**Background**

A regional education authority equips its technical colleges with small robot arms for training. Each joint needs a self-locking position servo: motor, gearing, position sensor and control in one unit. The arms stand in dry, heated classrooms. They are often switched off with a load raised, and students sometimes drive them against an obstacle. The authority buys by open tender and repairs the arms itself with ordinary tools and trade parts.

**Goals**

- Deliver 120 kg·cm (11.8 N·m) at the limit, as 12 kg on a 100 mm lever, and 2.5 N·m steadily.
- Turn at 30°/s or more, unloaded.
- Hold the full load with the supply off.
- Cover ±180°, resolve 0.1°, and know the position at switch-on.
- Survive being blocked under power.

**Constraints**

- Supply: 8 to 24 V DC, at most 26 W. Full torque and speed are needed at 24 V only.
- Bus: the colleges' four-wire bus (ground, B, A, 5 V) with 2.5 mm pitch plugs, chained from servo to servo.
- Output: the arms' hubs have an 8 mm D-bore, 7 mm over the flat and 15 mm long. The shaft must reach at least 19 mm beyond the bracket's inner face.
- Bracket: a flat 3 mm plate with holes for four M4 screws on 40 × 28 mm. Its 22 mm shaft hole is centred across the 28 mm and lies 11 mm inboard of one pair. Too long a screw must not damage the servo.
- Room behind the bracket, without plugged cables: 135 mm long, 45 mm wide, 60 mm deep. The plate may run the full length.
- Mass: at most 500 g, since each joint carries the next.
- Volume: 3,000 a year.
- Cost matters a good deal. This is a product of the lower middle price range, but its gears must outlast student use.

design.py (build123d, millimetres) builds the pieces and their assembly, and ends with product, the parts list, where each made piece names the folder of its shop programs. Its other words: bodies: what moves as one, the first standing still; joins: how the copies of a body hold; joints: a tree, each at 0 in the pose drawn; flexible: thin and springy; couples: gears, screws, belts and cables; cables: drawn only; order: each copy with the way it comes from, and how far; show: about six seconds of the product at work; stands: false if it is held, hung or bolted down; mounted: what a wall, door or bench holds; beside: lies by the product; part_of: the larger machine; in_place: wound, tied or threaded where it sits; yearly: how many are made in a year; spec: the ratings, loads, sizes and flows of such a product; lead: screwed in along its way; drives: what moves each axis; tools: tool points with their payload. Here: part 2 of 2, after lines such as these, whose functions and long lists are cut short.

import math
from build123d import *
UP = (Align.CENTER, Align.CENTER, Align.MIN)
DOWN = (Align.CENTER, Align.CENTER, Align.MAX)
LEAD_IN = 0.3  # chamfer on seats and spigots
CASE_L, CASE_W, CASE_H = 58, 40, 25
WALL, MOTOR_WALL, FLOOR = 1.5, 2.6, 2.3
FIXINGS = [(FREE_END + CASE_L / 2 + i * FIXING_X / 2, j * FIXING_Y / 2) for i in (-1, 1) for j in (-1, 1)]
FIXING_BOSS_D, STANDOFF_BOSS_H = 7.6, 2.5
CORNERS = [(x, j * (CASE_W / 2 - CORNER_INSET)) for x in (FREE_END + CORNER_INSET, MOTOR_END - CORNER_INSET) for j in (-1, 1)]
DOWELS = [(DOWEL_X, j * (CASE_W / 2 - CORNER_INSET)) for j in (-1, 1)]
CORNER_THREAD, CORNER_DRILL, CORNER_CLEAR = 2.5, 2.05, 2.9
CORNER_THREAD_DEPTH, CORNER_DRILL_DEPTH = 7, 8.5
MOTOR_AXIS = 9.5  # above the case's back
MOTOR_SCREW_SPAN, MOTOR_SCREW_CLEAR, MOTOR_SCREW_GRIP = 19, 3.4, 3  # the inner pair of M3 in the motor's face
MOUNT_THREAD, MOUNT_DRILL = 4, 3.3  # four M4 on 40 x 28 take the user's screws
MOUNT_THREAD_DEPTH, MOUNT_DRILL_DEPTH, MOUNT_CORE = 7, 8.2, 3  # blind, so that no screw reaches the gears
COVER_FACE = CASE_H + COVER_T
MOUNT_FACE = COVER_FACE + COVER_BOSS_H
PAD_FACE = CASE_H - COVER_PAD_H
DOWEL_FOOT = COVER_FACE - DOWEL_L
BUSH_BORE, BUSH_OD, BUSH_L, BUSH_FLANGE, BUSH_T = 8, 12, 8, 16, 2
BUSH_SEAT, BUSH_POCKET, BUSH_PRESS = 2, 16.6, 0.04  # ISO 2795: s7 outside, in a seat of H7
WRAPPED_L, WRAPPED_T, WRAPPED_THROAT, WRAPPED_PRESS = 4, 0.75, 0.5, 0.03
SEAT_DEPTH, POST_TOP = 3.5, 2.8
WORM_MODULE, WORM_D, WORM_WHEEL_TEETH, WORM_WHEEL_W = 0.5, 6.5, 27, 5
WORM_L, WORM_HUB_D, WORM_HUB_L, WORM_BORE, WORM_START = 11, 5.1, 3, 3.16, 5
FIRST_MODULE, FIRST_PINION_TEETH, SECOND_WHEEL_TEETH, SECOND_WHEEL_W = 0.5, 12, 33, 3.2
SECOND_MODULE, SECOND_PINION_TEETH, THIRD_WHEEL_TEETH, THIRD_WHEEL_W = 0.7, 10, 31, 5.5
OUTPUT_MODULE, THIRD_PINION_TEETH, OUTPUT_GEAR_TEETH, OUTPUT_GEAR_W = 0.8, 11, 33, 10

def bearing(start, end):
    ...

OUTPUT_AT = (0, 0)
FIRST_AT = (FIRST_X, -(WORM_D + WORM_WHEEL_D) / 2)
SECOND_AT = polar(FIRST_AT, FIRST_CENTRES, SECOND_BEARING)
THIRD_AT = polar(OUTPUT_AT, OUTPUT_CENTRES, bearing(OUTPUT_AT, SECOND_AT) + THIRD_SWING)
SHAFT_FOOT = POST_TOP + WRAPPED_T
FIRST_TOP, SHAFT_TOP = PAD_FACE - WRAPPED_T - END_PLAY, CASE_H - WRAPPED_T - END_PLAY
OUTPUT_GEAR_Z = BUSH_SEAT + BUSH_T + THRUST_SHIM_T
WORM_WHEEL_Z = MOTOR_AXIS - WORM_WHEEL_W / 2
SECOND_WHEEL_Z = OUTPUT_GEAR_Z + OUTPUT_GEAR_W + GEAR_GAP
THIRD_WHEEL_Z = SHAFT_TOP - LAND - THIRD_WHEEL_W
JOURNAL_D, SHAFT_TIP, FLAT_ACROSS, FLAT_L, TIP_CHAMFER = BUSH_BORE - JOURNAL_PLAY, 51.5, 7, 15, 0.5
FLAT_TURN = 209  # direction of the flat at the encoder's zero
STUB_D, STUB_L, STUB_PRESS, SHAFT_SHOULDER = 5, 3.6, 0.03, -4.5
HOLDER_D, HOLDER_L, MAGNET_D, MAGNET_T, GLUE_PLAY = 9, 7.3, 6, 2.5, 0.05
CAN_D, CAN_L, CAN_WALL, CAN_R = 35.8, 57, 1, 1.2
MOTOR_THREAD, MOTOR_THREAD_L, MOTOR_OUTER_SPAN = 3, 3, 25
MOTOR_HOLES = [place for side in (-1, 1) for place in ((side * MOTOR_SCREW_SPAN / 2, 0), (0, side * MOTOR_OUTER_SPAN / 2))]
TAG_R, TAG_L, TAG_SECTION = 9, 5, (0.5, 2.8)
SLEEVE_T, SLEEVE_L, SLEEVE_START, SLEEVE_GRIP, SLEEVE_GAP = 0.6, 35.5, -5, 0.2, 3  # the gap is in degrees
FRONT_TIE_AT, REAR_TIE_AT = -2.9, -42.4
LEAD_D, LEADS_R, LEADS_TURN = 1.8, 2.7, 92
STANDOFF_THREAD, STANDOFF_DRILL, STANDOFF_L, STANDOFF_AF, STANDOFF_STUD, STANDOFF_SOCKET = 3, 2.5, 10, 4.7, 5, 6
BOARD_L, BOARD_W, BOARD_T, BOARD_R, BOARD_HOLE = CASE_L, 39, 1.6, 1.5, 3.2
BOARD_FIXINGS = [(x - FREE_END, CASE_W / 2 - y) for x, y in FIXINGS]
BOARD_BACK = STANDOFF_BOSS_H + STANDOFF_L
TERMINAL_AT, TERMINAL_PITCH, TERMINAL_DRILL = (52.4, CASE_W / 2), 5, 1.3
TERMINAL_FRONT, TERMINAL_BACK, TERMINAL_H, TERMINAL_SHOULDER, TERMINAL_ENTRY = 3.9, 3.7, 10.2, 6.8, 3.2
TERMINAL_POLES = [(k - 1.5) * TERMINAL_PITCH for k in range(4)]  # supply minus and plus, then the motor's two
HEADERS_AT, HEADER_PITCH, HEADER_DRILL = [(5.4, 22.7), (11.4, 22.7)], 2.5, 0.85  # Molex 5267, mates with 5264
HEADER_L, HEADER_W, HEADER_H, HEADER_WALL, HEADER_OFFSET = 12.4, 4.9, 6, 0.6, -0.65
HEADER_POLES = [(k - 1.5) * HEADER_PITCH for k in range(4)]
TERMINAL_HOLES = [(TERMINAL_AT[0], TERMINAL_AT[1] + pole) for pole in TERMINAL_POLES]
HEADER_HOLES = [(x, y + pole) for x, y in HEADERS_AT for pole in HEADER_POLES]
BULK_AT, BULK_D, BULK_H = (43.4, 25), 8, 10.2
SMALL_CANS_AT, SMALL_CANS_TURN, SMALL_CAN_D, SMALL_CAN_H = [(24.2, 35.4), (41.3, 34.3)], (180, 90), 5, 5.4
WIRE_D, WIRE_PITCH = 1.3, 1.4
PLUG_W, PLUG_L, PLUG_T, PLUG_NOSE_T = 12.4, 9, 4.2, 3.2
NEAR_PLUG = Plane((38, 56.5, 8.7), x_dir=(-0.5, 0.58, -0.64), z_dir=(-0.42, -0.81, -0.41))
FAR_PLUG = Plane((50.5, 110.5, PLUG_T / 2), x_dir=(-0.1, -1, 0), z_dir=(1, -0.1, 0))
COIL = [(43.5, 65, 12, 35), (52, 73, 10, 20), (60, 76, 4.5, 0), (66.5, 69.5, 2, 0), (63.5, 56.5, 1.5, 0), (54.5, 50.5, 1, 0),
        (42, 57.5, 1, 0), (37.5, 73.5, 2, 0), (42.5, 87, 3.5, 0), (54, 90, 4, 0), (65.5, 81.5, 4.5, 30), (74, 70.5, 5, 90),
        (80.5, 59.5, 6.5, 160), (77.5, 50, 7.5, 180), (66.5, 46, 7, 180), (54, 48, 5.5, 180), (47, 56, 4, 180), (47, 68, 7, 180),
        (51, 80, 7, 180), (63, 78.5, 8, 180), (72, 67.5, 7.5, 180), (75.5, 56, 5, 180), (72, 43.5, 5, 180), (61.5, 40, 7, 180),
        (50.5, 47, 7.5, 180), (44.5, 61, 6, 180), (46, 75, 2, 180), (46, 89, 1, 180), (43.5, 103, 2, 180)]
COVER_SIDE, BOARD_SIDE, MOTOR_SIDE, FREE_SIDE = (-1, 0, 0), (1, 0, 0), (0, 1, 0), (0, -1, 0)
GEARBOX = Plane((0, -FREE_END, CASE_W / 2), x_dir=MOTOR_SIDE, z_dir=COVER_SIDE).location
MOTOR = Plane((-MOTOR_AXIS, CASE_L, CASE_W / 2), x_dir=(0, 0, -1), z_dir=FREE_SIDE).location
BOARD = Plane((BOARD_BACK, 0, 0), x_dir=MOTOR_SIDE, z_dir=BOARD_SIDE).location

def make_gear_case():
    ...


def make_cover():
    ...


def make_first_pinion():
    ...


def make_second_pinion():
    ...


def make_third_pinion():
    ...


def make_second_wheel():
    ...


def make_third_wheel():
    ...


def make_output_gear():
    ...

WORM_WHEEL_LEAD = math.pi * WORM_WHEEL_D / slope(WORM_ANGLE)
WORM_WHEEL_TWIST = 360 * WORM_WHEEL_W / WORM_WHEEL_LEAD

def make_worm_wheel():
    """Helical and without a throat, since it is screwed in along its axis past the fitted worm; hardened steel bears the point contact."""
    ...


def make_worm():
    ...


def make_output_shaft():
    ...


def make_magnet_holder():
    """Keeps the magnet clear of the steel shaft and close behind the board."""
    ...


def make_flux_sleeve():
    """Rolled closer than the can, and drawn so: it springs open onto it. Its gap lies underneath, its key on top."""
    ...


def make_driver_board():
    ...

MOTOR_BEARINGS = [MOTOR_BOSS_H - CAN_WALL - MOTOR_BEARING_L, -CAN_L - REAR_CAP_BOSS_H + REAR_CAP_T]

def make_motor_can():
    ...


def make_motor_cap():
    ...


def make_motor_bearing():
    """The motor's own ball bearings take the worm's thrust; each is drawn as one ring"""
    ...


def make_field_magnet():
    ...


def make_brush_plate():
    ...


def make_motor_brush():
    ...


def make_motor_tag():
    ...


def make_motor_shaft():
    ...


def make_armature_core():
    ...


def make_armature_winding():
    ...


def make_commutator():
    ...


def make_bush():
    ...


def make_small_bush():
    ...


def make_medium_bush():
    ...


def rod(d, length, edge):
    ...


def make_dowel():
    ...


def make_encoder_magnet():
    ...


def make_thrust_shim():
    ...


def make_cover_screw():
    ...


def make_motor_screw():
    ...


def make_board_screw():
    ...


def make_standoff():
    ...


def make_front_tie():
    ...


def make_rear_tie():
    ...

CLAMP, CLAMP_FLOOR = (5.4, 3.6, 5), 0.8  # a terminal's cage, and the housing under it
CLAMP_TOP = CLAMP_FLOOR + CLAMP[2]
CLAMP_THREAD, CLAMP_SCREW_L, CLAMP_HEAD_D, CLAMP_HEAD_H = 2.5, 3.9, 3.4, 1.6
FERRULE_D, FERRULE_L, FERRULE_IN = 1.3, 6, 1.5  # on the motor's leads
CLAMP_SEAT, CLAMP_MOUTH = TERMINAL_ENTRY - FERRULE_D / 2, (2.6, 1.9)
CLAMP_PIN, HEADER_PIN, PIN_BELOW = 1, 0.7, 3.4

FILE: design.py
def make_terminal():
    """Wires enter from +x."""
    with BuildPart() as housing:
        with BuildSketch(Plane.XZ):
            Polygon((-TERMINAL_BACK, 0), (TERMINAL_FRONT, 0), (TERMINAL_FRONT, TERMINAL_SHOULDER), (2.4, TERMINAL_H),
                    (-2.9, TERMINAL_H), (-2.9, TERMINAL_SHOULDER), (-TERMINAL_BACK, TERMINAL_SHOULDER - 0.2), align=None)
        extrude(amount=2 * TERMINAL_PITCH, both=True)
        with Locations((-3.05, 2 * TERMINAL_PITCH, 0)):  # dovetail groove for the next block
            Box(0.5, 1, TERMINAL_H, align=UP, mode=Mode.SUBTRACT)
        with Locations((0, 0, TERMINAL_H)):  # seam between the two blocks
            Box(2 * TERMINAL_FRONT, 0.15, 0.3, align=DOWN, mode=Mode.SUBTRACT)
        with Locations(*[(0, y) for y in TERMINAL_POLES]):
            Cylinder(CLAMP_PIN / 2, CLAMP_FLOOR, align=UP, mode=Mode.SUBTRACT)
            with Locations((0, 0, CLAMP_FLOOR)):
                Box(*CLAMP, align=UP, mode=Mode.SUBTRACT)
                Cylinder(CLAMP_HEAD_D / 2 + 0.1, TERMINAL_H, align=UP, mode=Mode.SUBTRACT)
            with Locations((TERMINAL_FRONT, 0, TERMINAL_ENTRY - 0.4)):
                Box(3, 3, 3.2, mode=Mode.SUBTRACT)
    return housing.part


def make_terminal_clamp():
    with BuildPart() as clamp:
        with Locations((0, 0, CLAMP_FLOOR)):
            Box(*CLAMP, align=UP)
            Cylinder(CLAMP_PIN / 2, CLAMP_FLOOR + PIN_BELOW, align=DOWN)
        with Locations((1, 0, CLAMP_SEAT)):
            Box(CLAMP[0], *CLAMP_MOUTH, align=UP, mode=Mode.SUBTRACT)
        with Locations((0, 0, TERMINAL_ENTRY)):
            Cylinder(CLAMP_THREAD / 2, CLAMP_TOP, align=UP, mode=Mode.SUBTRACT)
    return clamp.part


def make_terminal_screw():
    with BuildPart() as screw:
        Cylinder(CLAMP_HEAD_D / 2, CLAMP_HEAD_H, align=UP)
        Cylinder(CLAMP_THREAD / 2, CLAMP_SCREW_L, align=DOWN)
        with Locations((0, 0, CLAMP_HEAD_H)):
            for turn in (30, 120):
                Box(2.8, 0.6, CLAMP_HEAD_H, rotation=(0, 0, turn), mode=Mode.SUBTRACT)
    return screw.part


def make_ferrule():
    with BuildPart() as ferrule:
        Cylinder(FERRULE_D / 2, FERRULE_L, align=UP)
        Hole(FERRULE_D / 2 - 0.15)
    return ferrule.part


def make_header():
    with BuildPart() as shroud:
        with Locations((HEADER_OFFSET, 0)):
            Box(HEADER_W, HEADER_L, HEADER_H, align=UP)
        with Locations((HEADER_OFFSET, 0, 1.2)):
            Box(HEADER_W - 2 * HEADER_WALL, HEADER_L - 2 * HEADER_WALL, HEADER_H, align=UP, mode=Mode.SUBTRACT)
        with Locations((HEADER_OFFSET - 0.9, 0, 1.2)):  # windows for the plug's catches
            Box(1.1, HEADER_L, HEADER_H - 2.6, align=UP, mode=Mode.SUBTRACT)
        with Locations(*[(HEADER_OFFSET - HEADER_W / 2 + 0.9, y * (HEADER_L / 2 - 0.9), HEADER_H) for y in (-1, 1)]):  # keys
            Box(1, 1, 1.4, align=DOWN)
        with Locations(*[(0, y) for y in HEADER_POLES]):
            Cylinder(HEADER_PIN / 2 - 0.01, 1.2, align=UP, mode=Mode.SUBTRACT)
    return shroud.part


def make_header_pin():
    return rod(HEADER_PIN, PIN_BELOW + HEADER_H - 0.8, 0.2)


CAN_BASE_H = 1


def capacitor_can(d, height):
    with BuildPart() as can:
        with Locations((0, 0, CAN_BASE_H)):
            Cylinder(d / 2, height - CAN_BASE_H, align=UP)
        fillet(can.edges().filter_by(GeomType.CIRCLE), 0.05 * d)
        with Locations((0, 0, CAN_BASE_H + 0.17 * d)):  # the bead that holds its seal
            Torus(d / 2 + 0.04 * d, 0.08 * d, mode=Mode.SUBTRACT)
    return can.part


def capacitor_base(d):
    with BuildPart() as base:
        Box(d + 0.3, d + 0.3, CAN_BASE_H, align=UP)
        chamfer(base.edges().filter_by(Axis.Z).group_by(Axis.X)[0], 0.18 * d)
    return base.part


def make_bulk_capacitor():
    return capacitor_can(BULK_D, BULK_H)


def make_bulk_capacitor_base():
    return capacitor_base(BULK_D)


def make_small_capacitor():
    return capacitor_can(SMALL_CAN_D, SMALL_CAN_H)


def make_small_capacitor_base():
    return capacitor_base(SMALL_CAN_D)


def make_bus_plug():
    """The wires enter at z = 0."""
    with BuildPart() as plug:
        Box(PLUG_W, PLUG_T, PLUG_L / 2, align=UP)
        Box(PLUG_W + 1, PLUG_T, 0.8, align=UP)  # finger grip
        with Locations((0, (PLUG_NOSE_T - PLUG_T) / 2)):
            Box(HEADER_L - 2 * HEADER_WALL - 0.2, PLUG_NOSE_T, PLUG_L, align=UP)
        chamfer(plug.edges().group_by(Axis.Z)[-1], LEAD_IN)
        with Locations((0, -PLUG_T / 2, PLUG_L / 2)):  # ways for the header's keys
            with GridLocations(HEADER_L - 2 * HEADER_WALL, 0, 2, 1):
                Box(2, 1.2, PLUG_L / 2, align=UP, mode=Mode.SUBTRACT)
        with Locations(*[(x, 0) for x in HEADER_POLES]):
            Box(1.8, 2, PLUG_L / 2 - 0.5, align=UP, mode=Mode.SUBTRACT)
            Cylinder(0.45, PLUG_L, align=UP, mode=Mode.SUBTRACT)
            with Locations((0, PLUG_NOSE_T - PLUG_T / 2, PLUG_L / 2 + 0.4)):  # windows of the contacts' lances
                Box(1.2, 0.8, 3.2, align=UP, mode=Mode.SUBTRACT)
    return plug.part


def in_gearbox(place, z, turn=0, over=False):
    """On an axis of the gearbox, turned about it; over: upside down."""
    return GEARBOX * Location((*place, z), turn) * Rotation(180 * over, 0, 0)


def on_board(place, turn=0, above=0):
    return BOARD * Location((*place, BOARD_T + above), turn)


def gap_toward(start, end, teeth):
    """Turns a wheel so that a gap between its teeth faces its pinion."""
    return bearing(start, end) + 180 / teeth


if __name__ == "__main__":
    bush, small_bush, medium_bush, dowel = make_bush(), make_small_bush(), make_medium_bush(), make_dowel()
    cover_screw, motor_screw, board_screw, standoff = make_cover_screw(), make_motor_screw(), make_board_screw(), make_standoff()
    motor_bearing, field_magnet, motor_brush, motor_tag = make_motor_bearing(), make_field_magnet(), make_motor_brush(), make_motor_tag()
    terminal_clamp, terminal_screw, ferrule = make_terminal_clamp(), make_terminal_screw(), make_ferrule()
    header, header_pin, bus_plug = make_header(), make_header_pin(), make_bus_plug()
    small_capacitor, small_capacitor_base = make_small_capacitor(), make_small_capacitor_base()
    assembly = Compound(children=[
        GEARBOX * make_gear_case(),  # Gear case-1
        GEARBOX * make_cover(),  # Cover-1
        *[in_gearbox(place, COVER_FACE) * cover_screw for place in CORNERS],  # Cover screw
        in_gearbox(OUTPUT_AT, BUSH_SEAT) * bush,  # Bush-1
        in_gearbox(OUTPUT_AT, COVER_FACE, over=True) * bush,  # Bush-2
        in_gearbox(FIRST_AT, POST_TOP) * small_bush,  # Small bush-1
        in_gearbox(FIRST_AT, PAD_FACE, over=True) * small_bush,  # Small bush-2
        *[in_gearbox(place, POST_TOP) * medium_bush for place in (SECOND_AT, THIRD_AT)],  # Medium bush
        *[in_gearbox(place, CASE_H, over=True) * medium_bush for place in (SECOND_AT, THIRD_AT)],  # Medium bush
        *[in_gearbox(place, DOWEL_FOOT) * dowel for place in DOWELS],  # Dowel
        in_gearbox(OUTPUT_AT, BUSH_SEAT + BUSH_T) * make_thrust_shim(),  # Thrust shim-1
        in_gearbox(FIRST_AT, WORM_WHEEL_Z, 90 - WORM_WHEEL_TWIST / 2) * make_worm_wheel(),  # Worm wheel-1
        in_gearbox(FIRST_AT, FIRST_TOP + WRAPPED_L, bearing(FIRST_AT, SECOND_AT), over=True) * make_first_pinion(),  # First pinion-1
        in_gearbox(SECOND_AT, SECOND_WHEEL_Z, gap_toward(SECOND_AT, FIRST_AT, SECOND_WHEEL_TEETH)) * make_second_wheel(),  # Second wheel-1
        in_gearbox(SECOND_AT, SHAFT_TOP + WRAPPED_L, bearing(SECOND_AT, THIRD_AT), over=True) * make_second_pinion(),  # Second pinion-1
        in_gearbox(THIRD_AT, THIRD_WHEEL_Z, gap_toward(THIRD_AT, SECOND_AT, THIRD_WHEEL_TEETH)) * make_third_wheel(),  # Third wheel-1
        in_gearbox(THIRD_AT, SHAFT_FOOT - WRAPPED_L, bearing(THIRD_AT, OUTPUT_AT)) * make_third_pinion(),  # Third pinion-1
        in_gearbox(OUTPUT_AT, OUTPUT_GEAR_Z, gap_toward(OUTPUT_AT, THIRD_AT, OUTPUT_GEAR_TEETH)) * make_output_gear(),  # Output gear-1
        in_gearbox(OUTPUT_AT, 0, FLAT_TURN) * make_output_shaft(),  # Output shaft-1
        in_gearbox(OUTPUT_AT, SHAFT_SHOULDER, over=True) * make_magnet_holder(),  # Magnet holder-1
        in_gearbox(OUTPUT_AT, SHAFT_SHOULDER - HOLDER_L) * make_encoder_magnet(),  # Encoder magnet-1
        MOTOR * make_motor_can(),  # Motor can-1
        MOTOR * make_motor_cap(),  # Motor cap-1
        *[MOTOR * Location((0, 0, z)) * motor_bearing for z in MOTOR_BEARINGS],  # Motor bearing
        *[MOTOR * Rotation(0, 0, turn) * field_magnet for turn in (0, 180)],  # Field magnet
        MOTOR * make_brush_plate(),  # Brush plate-1
        *[MOTOR * Rotation(0, 0, turn) * motor_brush for turn in (0, 180)],  # Motor brush
        *[MOTOR * Rotation(0, 0, turn) * motor_tag for turn in (0, 180)],  # Motor tag
        MOTOR * make_motor_shaft(),  # Motor shaft-1
        MOTOR * make_armature_core(),  # Armature core-1
        MOTOR * make_armature_winding(),  # Armature winding-1
        MOTOR * make_commutator(),  # Commutator-1
        MOTOR * Location((0, 0, WORM_START)) * make_worm(),  # Worm-1
        MOTOR * Location((0, 0, SLEEVE_START)) * make_flux_sleeve(),  # Flux sleeve-1
        *[MOTOR * Location((side * MOTOR_SCREW_SPAN / 2, 0, MOTOR_SCREW_GRIP)) * motor_screw for side in (-1, 1)],  # Motor screw
        MOTOR * Location((0, 0, FRONT_TIE_AT)) * make_front_tie(),  # Front tie-1
        MOTOR * Location((0, 0, REAR_TIE_AT)) * make_rear_tie(),  # Rear tie-1
        *[in_gearbox(place, -STANDOFF_BOSS_H, 15, over=True) * standoff for place in FIXINGS],  # Standoff
        BOARD * make_driver_board(),  # Driver board-1
        *[on_board(place, 30) * board_screw for place in BOARD_FIXINGS],  # Board screw
        on_board(TERMINAL_AT) * make_terminal(),  # Terminal-1
        *[on_board(place) * terminal_clamp for place in TERMINAL_HOLES],  # Terminal clamp
        *[on_board(place, above=CLAMP_SEAT + CLAMP_SCREW_L + FERRULE_D * (k > 1)) * terminal_screw for k, place in enumerate(TERMINAL_HOLES)],  # Terminal screw
        *[on_board((x - FERRULE_IN, y), above=TERMINAL_ENTRY) * Rotation(0, 90, 0) * ferrule for x, y in TERMINAL_HOLES[2:]],  # Ferrule
        *[on_board(place) * header for place in HEADERS_AT],  # Header
        *[on_board(place, above=-PIN_BELOW) * header_pin for place in HEADER_HOLES],  # Header pin
        on_board(BULK_AT, 90) * make_bulk_capacitor(),  # Bulk capacitor-1
        on_board(BULK_AT, 90) * make_bulk_capacitor_base(),  # Bulk capacitor base-1
        *[on_board(place, turn) * small_capacitor for place, turn in zip(SMALL_CANS_AT, SMALL_CANS_TURN)],  # Small capacitor
        *[on_board(place, turn) * small_capacitor_base for place, turn in zip(SMALL_CANS_AT, SMALL_CANS_TURN)],  # Small capacitor base
        *[place.location * bus_plug for place in (NEAR_PLUG, FAR_PLUG)],  # Bus plug
    ])


def axis_of(place):
    return {"at": list(in_gearbox(place, MOTOR_AXIS).position), "axis": COVER_SIDE}


def thread(male, d, pitch, start, end):
    return {"male": male, "d": d, "pitch": pitch, "from": list(start), "to": list(end)}


def motor_lead(side, finish):
    """From a tag round the can's rim, under the rear tie, to one of the terminal's upper poles."""
    rear, level = CASE_L + CAN_L, CASE_W / 2 + 0.7 + side * (LEAD_D / 2 + 0.05)
    beside = CAN_D / 2 + SLEEVE_T + LEAD_D / 2 + 0.05 - MOTOR_AXIS
    entry, pole = BOARD_BACK + BOARD_T + TERMINAL_ENTRY, TERMINAL_AT[1] + TERMINAL_PITCH * (1 + side / 2)
    way = [([1 - MOTOR_AXIS, rear + TAG_L - 0.5, CASE_W / 2 + side * TAG_R], [1, 0, -side * 0.6]),
           ([beside - 6.5, rear + TAG_L, level + side], [1, 0, -side * 0.3]),
           ([beside, rear - 1.5, level], FREE_SIDE),
           ([beside, CASE_L - REAR_TIE_AT - 3, level], FREE_SIDE),
           ([beside + 4.5, 72, level + 3.3], [0.25, -1, (pole - level) / 30]),
           ([entry, TERMINAL_AT[0] + TERMINAL_FRONT + 2, pole], FREE_SIDE),
           ([entry, TERMINAL_AT[0] + FERRULE_L - FERRULE_IN - 0.2, pole], FREE_SIDE)]
    return {"d": LEAD_D, "finish": finish, "through": [["frame", place, heading] for place, heading in way]}


def bus_wire(pole, finish):
    """One wire of the bus cable, from its contact in one plug to the same contact in the other."""
    centres = [NEAR_PLUG.origin, *[Vector(row[:3]) for row in COIL], FAR_PLUG.origin]
    offset = HEADER_POLES[pole] / HEADER_PITCH * WIRE_PITCH
    way = [(NEAR_PLUG.from_local_coords((HEADER_POLES[pole], 0, 2)), -NEAR_PLUG.z_dir)]
    for before, centre, after, row in zip(centres, centres[1:], centres[2:], COIL):
        heading = (after - before).normalized()
        across = Vector(0, 0, 1).cross(heading).normalized().rotate(Axis((0, 0, 0), heading), -row[3])
        way.append((centre + across * offset, heading))
    way.append((FAR_PLUG.from_local_coords((HEADER_POLES[pole], 0, 2)), FAR_PLUG.z_dir))
    return {"d": WIRE_D, "finish": finish, "through": [["frame", list(place), list(heading)] for place, heading in way]}


MOTOR_NAME = "brushed DC motor 555, 24 V, 4500 rpm, 0.44 A rated, 3.3 A stall, ball-raced, knurled shaft 3.17 x 16 with a rear stub, face tapped M3 on 19 and 25"
TERMINAL_NAME = "screw terminal KF126, two 2-pole blocks joined, pitch 5, 300 V, 10 A"
HEADER_NAME = "shrouded header Molex 5267, 4 pins, 2.5 mm, 3 A"
BULK_NAME = "electrolytic capacitor 220 uF 35 V, SMD 8 x 10"
SMALL_CAN_NAME = "electrolytic capacitor 10 uF 50 V, SMD 5 x 5.4"


def copies(name, count):
    return [f"{name}-{k + 1}" for k in range(count)]


STATOR = ["Motor can-1", "Motor cap-1", "Brush plate-1", *copies("Motor bearing", 2), *copies("Field magnet", 2), *copies("Motor brush", 2), *copies("Motor tag", 2)]
ROTOR = ["Motor shaft-1", "Armature core-1", "Armature winding-1", "Commutator-1"]
CASE_BUSHES = ["Bush-1", "Small bush-1", "Medium bush-1", "Medium bush-2"]
COVER_BUSHES = ["Bush-2", "Small bush-2", "Medium bush-3", "Medium bush-4"]
HEADER_PINS = {"Header-1": copies("Header pin", 8)[:4], "Header-2": copies("Header pin", 8)[4:]}

product = {
    "name": "Self-locking worm-gear servo, 120 kg cm",
    "yearly": 3000,
    "pieces": {
        "Gear case": {"folder": "gear_case", "material": "aluminium A380", "finish": "aluminium",
                      "threads": [thread(False, CORNER_THREAD, 0.45, (x, y, CASE_H), (x, y, CASE_H - CORNER_THREAD_DEPTH)) for x, y in CORNERS]
                      + [thread(False, STANDOFF_THREAD, 0.5, (x, y, -STANDOFF_BOSS_H), (x, y, FLOOR)) for x, y in FIXINGS]},
        "Cover": {"folder": "cover", "material": "aluminium A380", "finish": "aluminium",
                  "threads": [thread(False, MOUNT_THREAD, 0.7, (x, y, MOUNT_FACE), (x, y, MOUNT_FACE - MOUNT_THREAD_DEPTH)) for x, y in FIXINGS]},
        "Worm": {"folder": "worm", "material": "case-hardening steel 16MnCr5", "finish": "steel"},
        "Worm wheel": {"folder": "worm_wheel", "material": "case-hardening steel 16MnCr5", "finish": "steel"},
        "First pinion": {"folder": "first_pinion", "material": "case-hardening steel 16MnCr5", "finish": "steel"},
        "Second wheel": {"folder": "second_wheel", "material": "case-hardening steel 16MnCr5", "finish": "steel"},
        "Second pinion": {"folder": "second_pinion", "material": "case-hardening steel 16MnCr5", "finish": "steel"},
        "Third wheel": {"folder": "third_wheel", "material": "case-hardening steel 16MnCr5", "finish": "steel"},
        "Third pinion": {"folder": "third_pinion", "material": "case-hardening steel 16MnCr5", "finish": "steel"},
        "Output gear": {"folder": "output_gear", "material": "case-hardening steel 16MnCr5", "finish": "steel"},
        "Output shaft": {"folder": "output_shaft", "material": "case-hardening steel 16MnCr5", "finish": "steel"},
        "Magnet holder": {"folder": "magnet_holder", "material": "aluminium 6061-T6", "finish": "aluminium"},
        "Flux sleeve": {"folder": "flux_sleeve", "material": "galvanised steel DX51D", "finish": "zinc steel", "flexible": True},
        "Driver board": {"folder": "driver_board", "material": "FR4", "finish": "black plastic"},
        "Motor can": {"bought": MOTOR_NAME, "material": "steel", "finish": "zinc steel", "grams": 58,
                      "threads": [thread(False, MOTOR_THREAD, 0.5, (x, y, 0), (x, y, -MOTOR_THREAD_L)) for x, y in MOTOR_HOLES]},
        "Motor cap": {"bought": MOTOR_NAME, "material": "steel", "finish": "zinc steel", "grams": 7.5},
        "Motor bearing": {"bought": MOTOR_NAME, "material": "bearing steel 100Cr6", "finish": "steel", "grams": 1},
        "Field magnet": {"bought": MOTOR_NAME, "material": "ferrite", "finish": "dark grey ceramic", "grams": 26},
        "Brush plate": {"bought": MOTOR_NAME, "material": "pa66", "finish": "black plastic", "grams": 5},
        "Motor brush": {"bought": MOTOR_NAME, "material": "copper graphite", "finish": "dark grey graphite", "grams": 0.5},
        "Motor tag": {"bought": MOTOR_NAME, "material": "brass", "finish": "brass", "grams": 0.14},
        "Motor shaft": {"bought": MOTOR_NAME, "material": "hardened steel", "finish": "steel", "grams": 5},
        "Armature core": {"bought": MOTOR_NAME, "material": "electrical steel", "finish": "steel", "grams": 49},
        "Armature winding": {"bought": MOTOR_NAME, "material": "enamelled copper", "finish": "copper", "grams": 22},
        "Commutator": {"bought": MOTOR_NAME, "material": "copper", "finish": "copper", "grams": 2.5},
        "Bush": {"bought": "flanged sintered bush 8 x 12 x 8, flange 16 x 2", "material": "sintered bronze SINT-A50, oil-soaked", "finish": "bronze", "grams": 4.48},
        "Small bush": {"bought": "flanged composite bush 3 x 4.5 x 4, flange 7", "material": "steel strip, lined with bronze and PTFE", "finish": "tin", "grams": 0.37},
        "Medium bush": {"bought": "flanged composite bush 4 x 5.5 x 4, flange 9", "material": "steel strip, lined with bronze and PTFE", "finish": "tin", "grams": 0.54},
        "Dowel": {"bought": "hardened dowel pin 2.5 m6 x 8, steel, ISO 8734", "material": "hardened steel, 60 HRC", "finish": "ground steel", "grams": 0.3},
        "Thrust shim": {"bought": "shim ring 8 x 14 x 0.2, steel, DIN 988", "material": "steel strip, cold rolled", "finish": "steel", "grams": 0.16},
        "Encoder magnet": {"bought": "neodymium disc magnet 6 x 2.5, magnetised across its diameter", "material": "neodymium", "finish": "nickel", "grams": 0.53},
        "Cover screw": {"bought": "ISO7380 M2.5x8", "finish": "nickel"},
        "Motor screw": {"bought": "ISO7380 M3x6", "finish": "nickel"},
        "Board screw": {"bought": "ISO7045 M3x6", "finish": "nickel"},
        "Standoff": {"bought": "male-female hexagon standoff M3 x 10 + 5, 4.7 across flats, brass", "material": "brass", "finish": "brass", "grams": 1.6,
                     "threads": [thread(True, STANDOFF_THREAD, 0.5, (0, 0, 0), (0, 0, -STANDOFF_STUD)),
                                 thread(False, STANDOFF_THREAD, 0.5, (0, 0, STANDOFF_L), (0, 0, STANDOFF_L - STANDOFF_SOCKET))]},
        "Front tie": {"bought": "cable tie 3.2 x 150, nylon, 130 N", "material": "pa66", "finish": "black plastic", "grams": 0.6, "flexible": True},
        "Rear tie": {"bought": "cable tie 3.2 x 200, nylon, 130 N", "material": "pa66", "finish": "black plastic", "grams": 0.6, "flexible": True},
        "Terminal": {"bought": TERMINAL_NAME, "material": "pa66", "finish": "#3f9b4b plastic", "grams": 1.1},
        "Terminal clamp": {"bought": TERMINAL_NAME, "material": "brass, tinned", "finish": "tin", "grams": 0.5,
                           "threads": [thread(False, CLAMP_THREAD, 0.45, (0, 0, CLAMP_TOP), (0, 0, CLAMP_SEAT + CLAMP_MOUTH[1]))]},
        "Terminal screw": {"bought": TERMINAL_NAME, "material": "steel", "finish": "zinc steel", "grams": 0.23,
                           "threads": [thread(True, CLAMP_THREAD, 0.45, (0, 0, 0), (0, 0, -CLAMP_SCREW_L))]},
        "Ferrule": {"bought": "wire-end ferrule 0.5 x 6, DIN 46228", "material": "copper, tinned", "finish": "tin", "grams": 0.03},
        "Header": {"bought": HEADER_NAME, "material": "pa66", "finish": "#f1e2c0 plastic", "grams": 0.2},
        "Header pin": {"bought": HEADER_NAME, "material": "brass, tinned", "finish": "tin", "grams": 0.03},
        "Bulk capacitor": {"bought": BULK_NAME, "material": "aluminium", "finish": "aluminium", "grams": 0.9},
        "Bulk capacitor base": {"bought": BULK_NAME, "material": "pps", "finish": "black plastic", "grams": 0.1},
        "Small capacitor": {"bought": SMALL_CAN_NAME, "material": "aluminium", "finish": "aluminium", "grams": 0.2},
        "Small capacitor base": {"bought": SMALL_CAN_NAME, "material": "pps", "finish": "black plastic", "grams": 0.04},
        "Bus plug": {"bought": "cable plug Molex 5264, 4 poles, 2.5 mm, 3 A", "material": "pa66", "finish": "white plastic", "grams": 0.4},
    },
    "bodies": {
        "frame": ["Gear case-1"],
        "output": ["Output shaft-1", "Output gear-1", "Magnet holder-1", "Encoder magnet-1"],
        "third cluster": ["Third pinion-1", "Third wheel-1"],
        "second cluster": ["Second pinion-1", "Second wheel-1"],
        "first cluster": ["First pinion-1", "Worm wheel-1"],
        "rotor": [*ROTOR, "Worm-1"],
    },
    "joins": [
        *[[part, "Gear case-1", "press"] for part in (*CASE_BUSHES, *copies("Dowel", 2))],
        *[[part, "Cover-1", "press"] for part in COVER_BUSHES],
        ["Worm-1", "Motor shaft-1", "press"], ["Worm wheel-1", "First pinion-1", "press"], ["Second wheel-1", "Second pinion-1", "press"],
        ["Third wheel-1", "Third pinion-1", "press"], ["Output gear-1", "Output shaft-1", "press"],
        ["Magnet holder-1", "Output shaft-1", "press"], ["Encoder magnet-1", "Magnet holder-1", "glue"],
        *[[pin, shroud, "press"] for shroud, pins in HEADER_PINS.items() for pin in pins],
        # The sleeve grips by its own spring, and the ties are ratchet ties
        ["Flux sleeve-1", "Motor can-1", "clamp"], ["Front tie-1", "Motor can-1", "tie"], ["Rear tie-1", "Motor can-1", "tie"],
        # The capacitors are soldered by their leads, which lie under their bases and aren't drawn
        *[[part, "Driver board-1", "solder"] for part in (*copies("Terminal clamp", 4), *copies("Header pin", 8), "Bulk capacitor base-1", *copies("Small capacitor base", 2))],
    ],
    # The output has no stop: its range is the encoder's one turn, and the controller's limits are set inside it.
    "joints": [
        {"name": "output", "type": "hinge", "on": "frame", "moves": "output", **axis_of(OUTPUT_AT), "range": [-180, 180]},
        {"name": "third cluster", "type": "hinge", "on": "frame", "moves": "third cluster", **axis_of(THIRD_AT)},
        {"name": "second cluster", "type": "hinge", "on": "frame", "moves": "second cluster", **axis_of(SECOND_AT)},
        {"name": "first cluster", "type": "hinge", "on": "frame", "moves": "first cluster", **axis_of(FIRST_AT)},
        {"name": "rotor", "type": "hinge", "on": "frame", "moves": "rotor", "at": list(MOTOR.position), "axis": FREE_SIDE},
    ],
    "couples": [
        {"follows": "third cluster", "drive": "output", "ratio": -OUTPUT_GEAR_TEETH / THIRD_PINION_TEETH, "between": ["Third pinion-1", "Output gear-1"]},
        {"follows": "second cluster", "drive": "third cluster", "ratio": -THIRD_WHEEL_TEETH / SECOND_PINION_TEETH, "between": ["Second pinion-1", "Third wheel-1"]},
        {"follows": "first cluster", "drive": "second cluster", "ratio": -SECOND_WHEEL_TEETH / FIRST_PINION_TEETH, "between": ["First pinion-1", "Second wheel-1"]},
        {"follows": "rotor", "drive": "first cluster", "ratio": -WORM_WHEEL_TEETH, "between": ["Worm-1", "Worm wheel-1"]},
    ],
    # The limit of 1 A from a 24 V supply is 1.7 A in the standing motor, or 0.08 N m. From rest (friction 0.15) the worm passes 32 %, the spur
    # stages with their bushes 72 %, the motor's bearings 97 %: times 691 that is 12.3 N m. Running (0.10, 42 %), 11.8 N m takes 1.3 A in the motor.
    # Greased steel on steel has 0.08 or more, so the worm locks; shaken down to 0.04, 11.8 N m put 5.5 mN m on a rotor whose own drag is 7.
    # At 11.8 N m the spur teeth have 1650 MPa on the flank and 360 at the root at most. Rated is what motor and worm bear for long.
    # 4500 rpm / 691 is 39 degrees a second, unloaded at 24 V.
    "drives": [{"joint": "output", "by": ["Motor can-1", "Motor shaft-1"], "rated": 2.9, "peak": 11.8, "speed": 39}],
    "tools": [{"on": "Output shaft-1", "at": list(in_gearbox(OUTPUT_AT, SHAFT_TIP - FLAT_L / 2).position), "payload_kg": 12}],

    # Supply: 8 to 24 V, 1.1 A, from outside to the terminal's lower poles (10 A), through the slow fuse F1 (1.5 A) and the polarity transistor Q1.
    # 5 V, 60 mA, from U5 (bears 45 V) for the bus transceiver U3 and, through the diode D3, both headers and the command's holes;
    # 3.3 V, 30 mA, from U8 for the controller U1 and the encoder U2.
    # Motor: bridge U4 (3.6 A), the terminal's upper poles, the red and the black lead (0.5 mm2). The shunt R3 makes U4 chop at 2.2 A, for breaking away.
    # U1 reads R3 through U6 and holds the supply's current at 1 A. It cuts the drive after 1 s of stall, or when the mean of the squared motor
    # current over five minutes passes that of the rated 0.44 A. It brakes by shorting the motor, so nothing flows back into the supply.
    # Encoder: U2 on the board, on the output axis, needs no cable. Bus: ground, B, A and 5 V on the four-wire cable.
    # There is no brake and no stop button: an outside switch cuts the supply, and the worm holds the load.
    "cables": [
        motor_lead(1, "#c81e2d plastic"), motor_lead(-1, "black plastic"),
        *[bus_wire(pole, finish) for pole, finish in enumerate(("#1f9c80 plastic", "#eeb21c plastic", "black plastic", "#e03240 plastic"))],
    ],
    "order": [
        {"put": ["Gear case-1"]},
        {"put": [*CASE_BUSHES, *copies("Dowel", 2)], "from": COVER_SIDE, "travel": 32},
        {"group": "motor", "steps": [
            {"put": [*STATOR, *ROTOR]},
            {"put": ["Flux sleeve-1"], "from": MOTOR_SIDE, "travel": 60},
            {"put": ["Worm-1"], "from": FREE_SIDE, "travel": 15}]},  # flush with the shaft's tip, the shaft's rear end on the anvil
        {"put": ["@motor"], "from": MOTOR_SIDE, "travel": 22},
        {"put": copies("Motor screw", 2), "from": FREE_SIDE, "travel": 62},  # through the window, with thread-locker
        {"put": ["Thrust shim-1"], "from": COVER_SIDE, "travel": 30},  # picked from 0.1 to 0.4 thick, for an end play of 0.1 to 0.2
        {"group": "output", "steps": [{"put": ["Output shaft-1"]}, {"put": ["Output gear-1"], "from": BOARD_SIDE, "travel": 25}]},
        {"put": ["@output"], "from": COVER_SIDE, "travel": 40},
        {"group": "first cluster", "steps": [{"put": ["First pinion-1"]}, {"put": ["Worm wheel-1"], "from": BOARD_SIDE, "travel": 15}]},
        {"put": ["@first cluster"], "from": COVER_SIDE, "travel": 30, "lead": WORM_WHEEL_LEAD, "at": axis_of(FIRST_AT)["at"]},
        {"group": "second cluster", "steps": [{"put": ["Second pinion-1"]}, {"put": ["Second wheel-1"], "from": BOARD_SIDE, "travel": 20}]},
        {"put": ["@second cluster"], "from": COVER_SIDE, "travel": 55},
        {"group": "third cluster", "steps": [{"put": ["Third pinion-1"]}, {"put": ["Third wheel-1"], "from": COVER_SIDE, "travel": 12}]},
        {"put": ["@third cluster"], "from": COVER_SIDE, "travel": 55},  # then grease, with molybdenum disulphide
        {"group": "cover", "steps": [{"put": ["Cover-1"]}, {"put": COVER_BUSHES, "from": BOARD_SIDE, "travel": 30}]},
        {"put": ["@cover"], "from": COVER_SIDE, "travel": 50},
        {"put": copies("Cover screw", 4), "from": COVER_SIDE, "travel": 15},  # with thread-locker
        {"put": ["Magnet holder-1"], "from": BOARD_SIDE, "travel": 10},
        {"put": ["Encoder magnet-1"], "from": BOARD_SIDE, "travel": 10},
        {"put": ["Front tie-1"], "in_place": "tied"},
        {"put": copies("Standoff", 4), "from": BOARD_SIDE, "travel": 15},  # with thread-locker, as are the board's screws
        {"group": "board", "steps": [
            {"put": ["Driver board-1"]},
            {"put": ["Bulk capacitor-1", "Bulk capacitor base-1"], "from": BOARD_SIDE, "travel": 12},
            *[{"put": [f"Small capacitor-{k}", f"Small capacitor base-{k}"], "from": BOARD_SIDE, "travel": 12} for k in (1, 2)],
            *[{"put": [shroud, *pins], "from": BOARD_SIDE, "travel": 15} for shroud, pins in HEADER_PINS.items()],
            {"put": ["Terminal-1", *copies("Terminal clamp", 4), *copies("Terminal screw", 4)], "from": BOARD_SIDE, "travel": 15}]},
        {"put": ["@board"], "from": BOARD_SIDE, "travel": 20},
        {"put": copies("Board screw", 4), "from": BOARD_SIDE, "travel": 20},
        {"put": copies("Ferrule", 2), "from": MOTOR_SIDE, "travel": 10},  # crimped on the motor's leads; the terminal's screws then close on them
        {"put": ["Rear tie-1"], "in_place": "tied"},
        {"put": copies("Bus plug", 2), "from": [0, 0, 1], "travel": 20},
    ],
    "show": [{"move": {"output": 90}, "seconds": 2}, {"move": {"output": -90}, "seconds": 4}, {"move": {"output": 0}, "seconds": 2}],
    "beside": copies("Bus plug", 2),
    "stands": False,
    "mounted": ["Cover-1"],
    "part_of": "robot arm",
    # The rating of 120 kg cm: 12 kg hung on a lever of 100 mm that is clamped on the shaft's flat
    "spec": {"grams": 400, "volts": 24, "watts": 26,
             "loads": [{"joint": "output", "newton_metres": 11.8},
                       {"on": "Output shaft-1", "newtons": 118, "way": [0, 0, -1], "at": list(in_gearbox((-100, 0), SHAFT_TIP - FLAT_L / 2).position)}]},
}
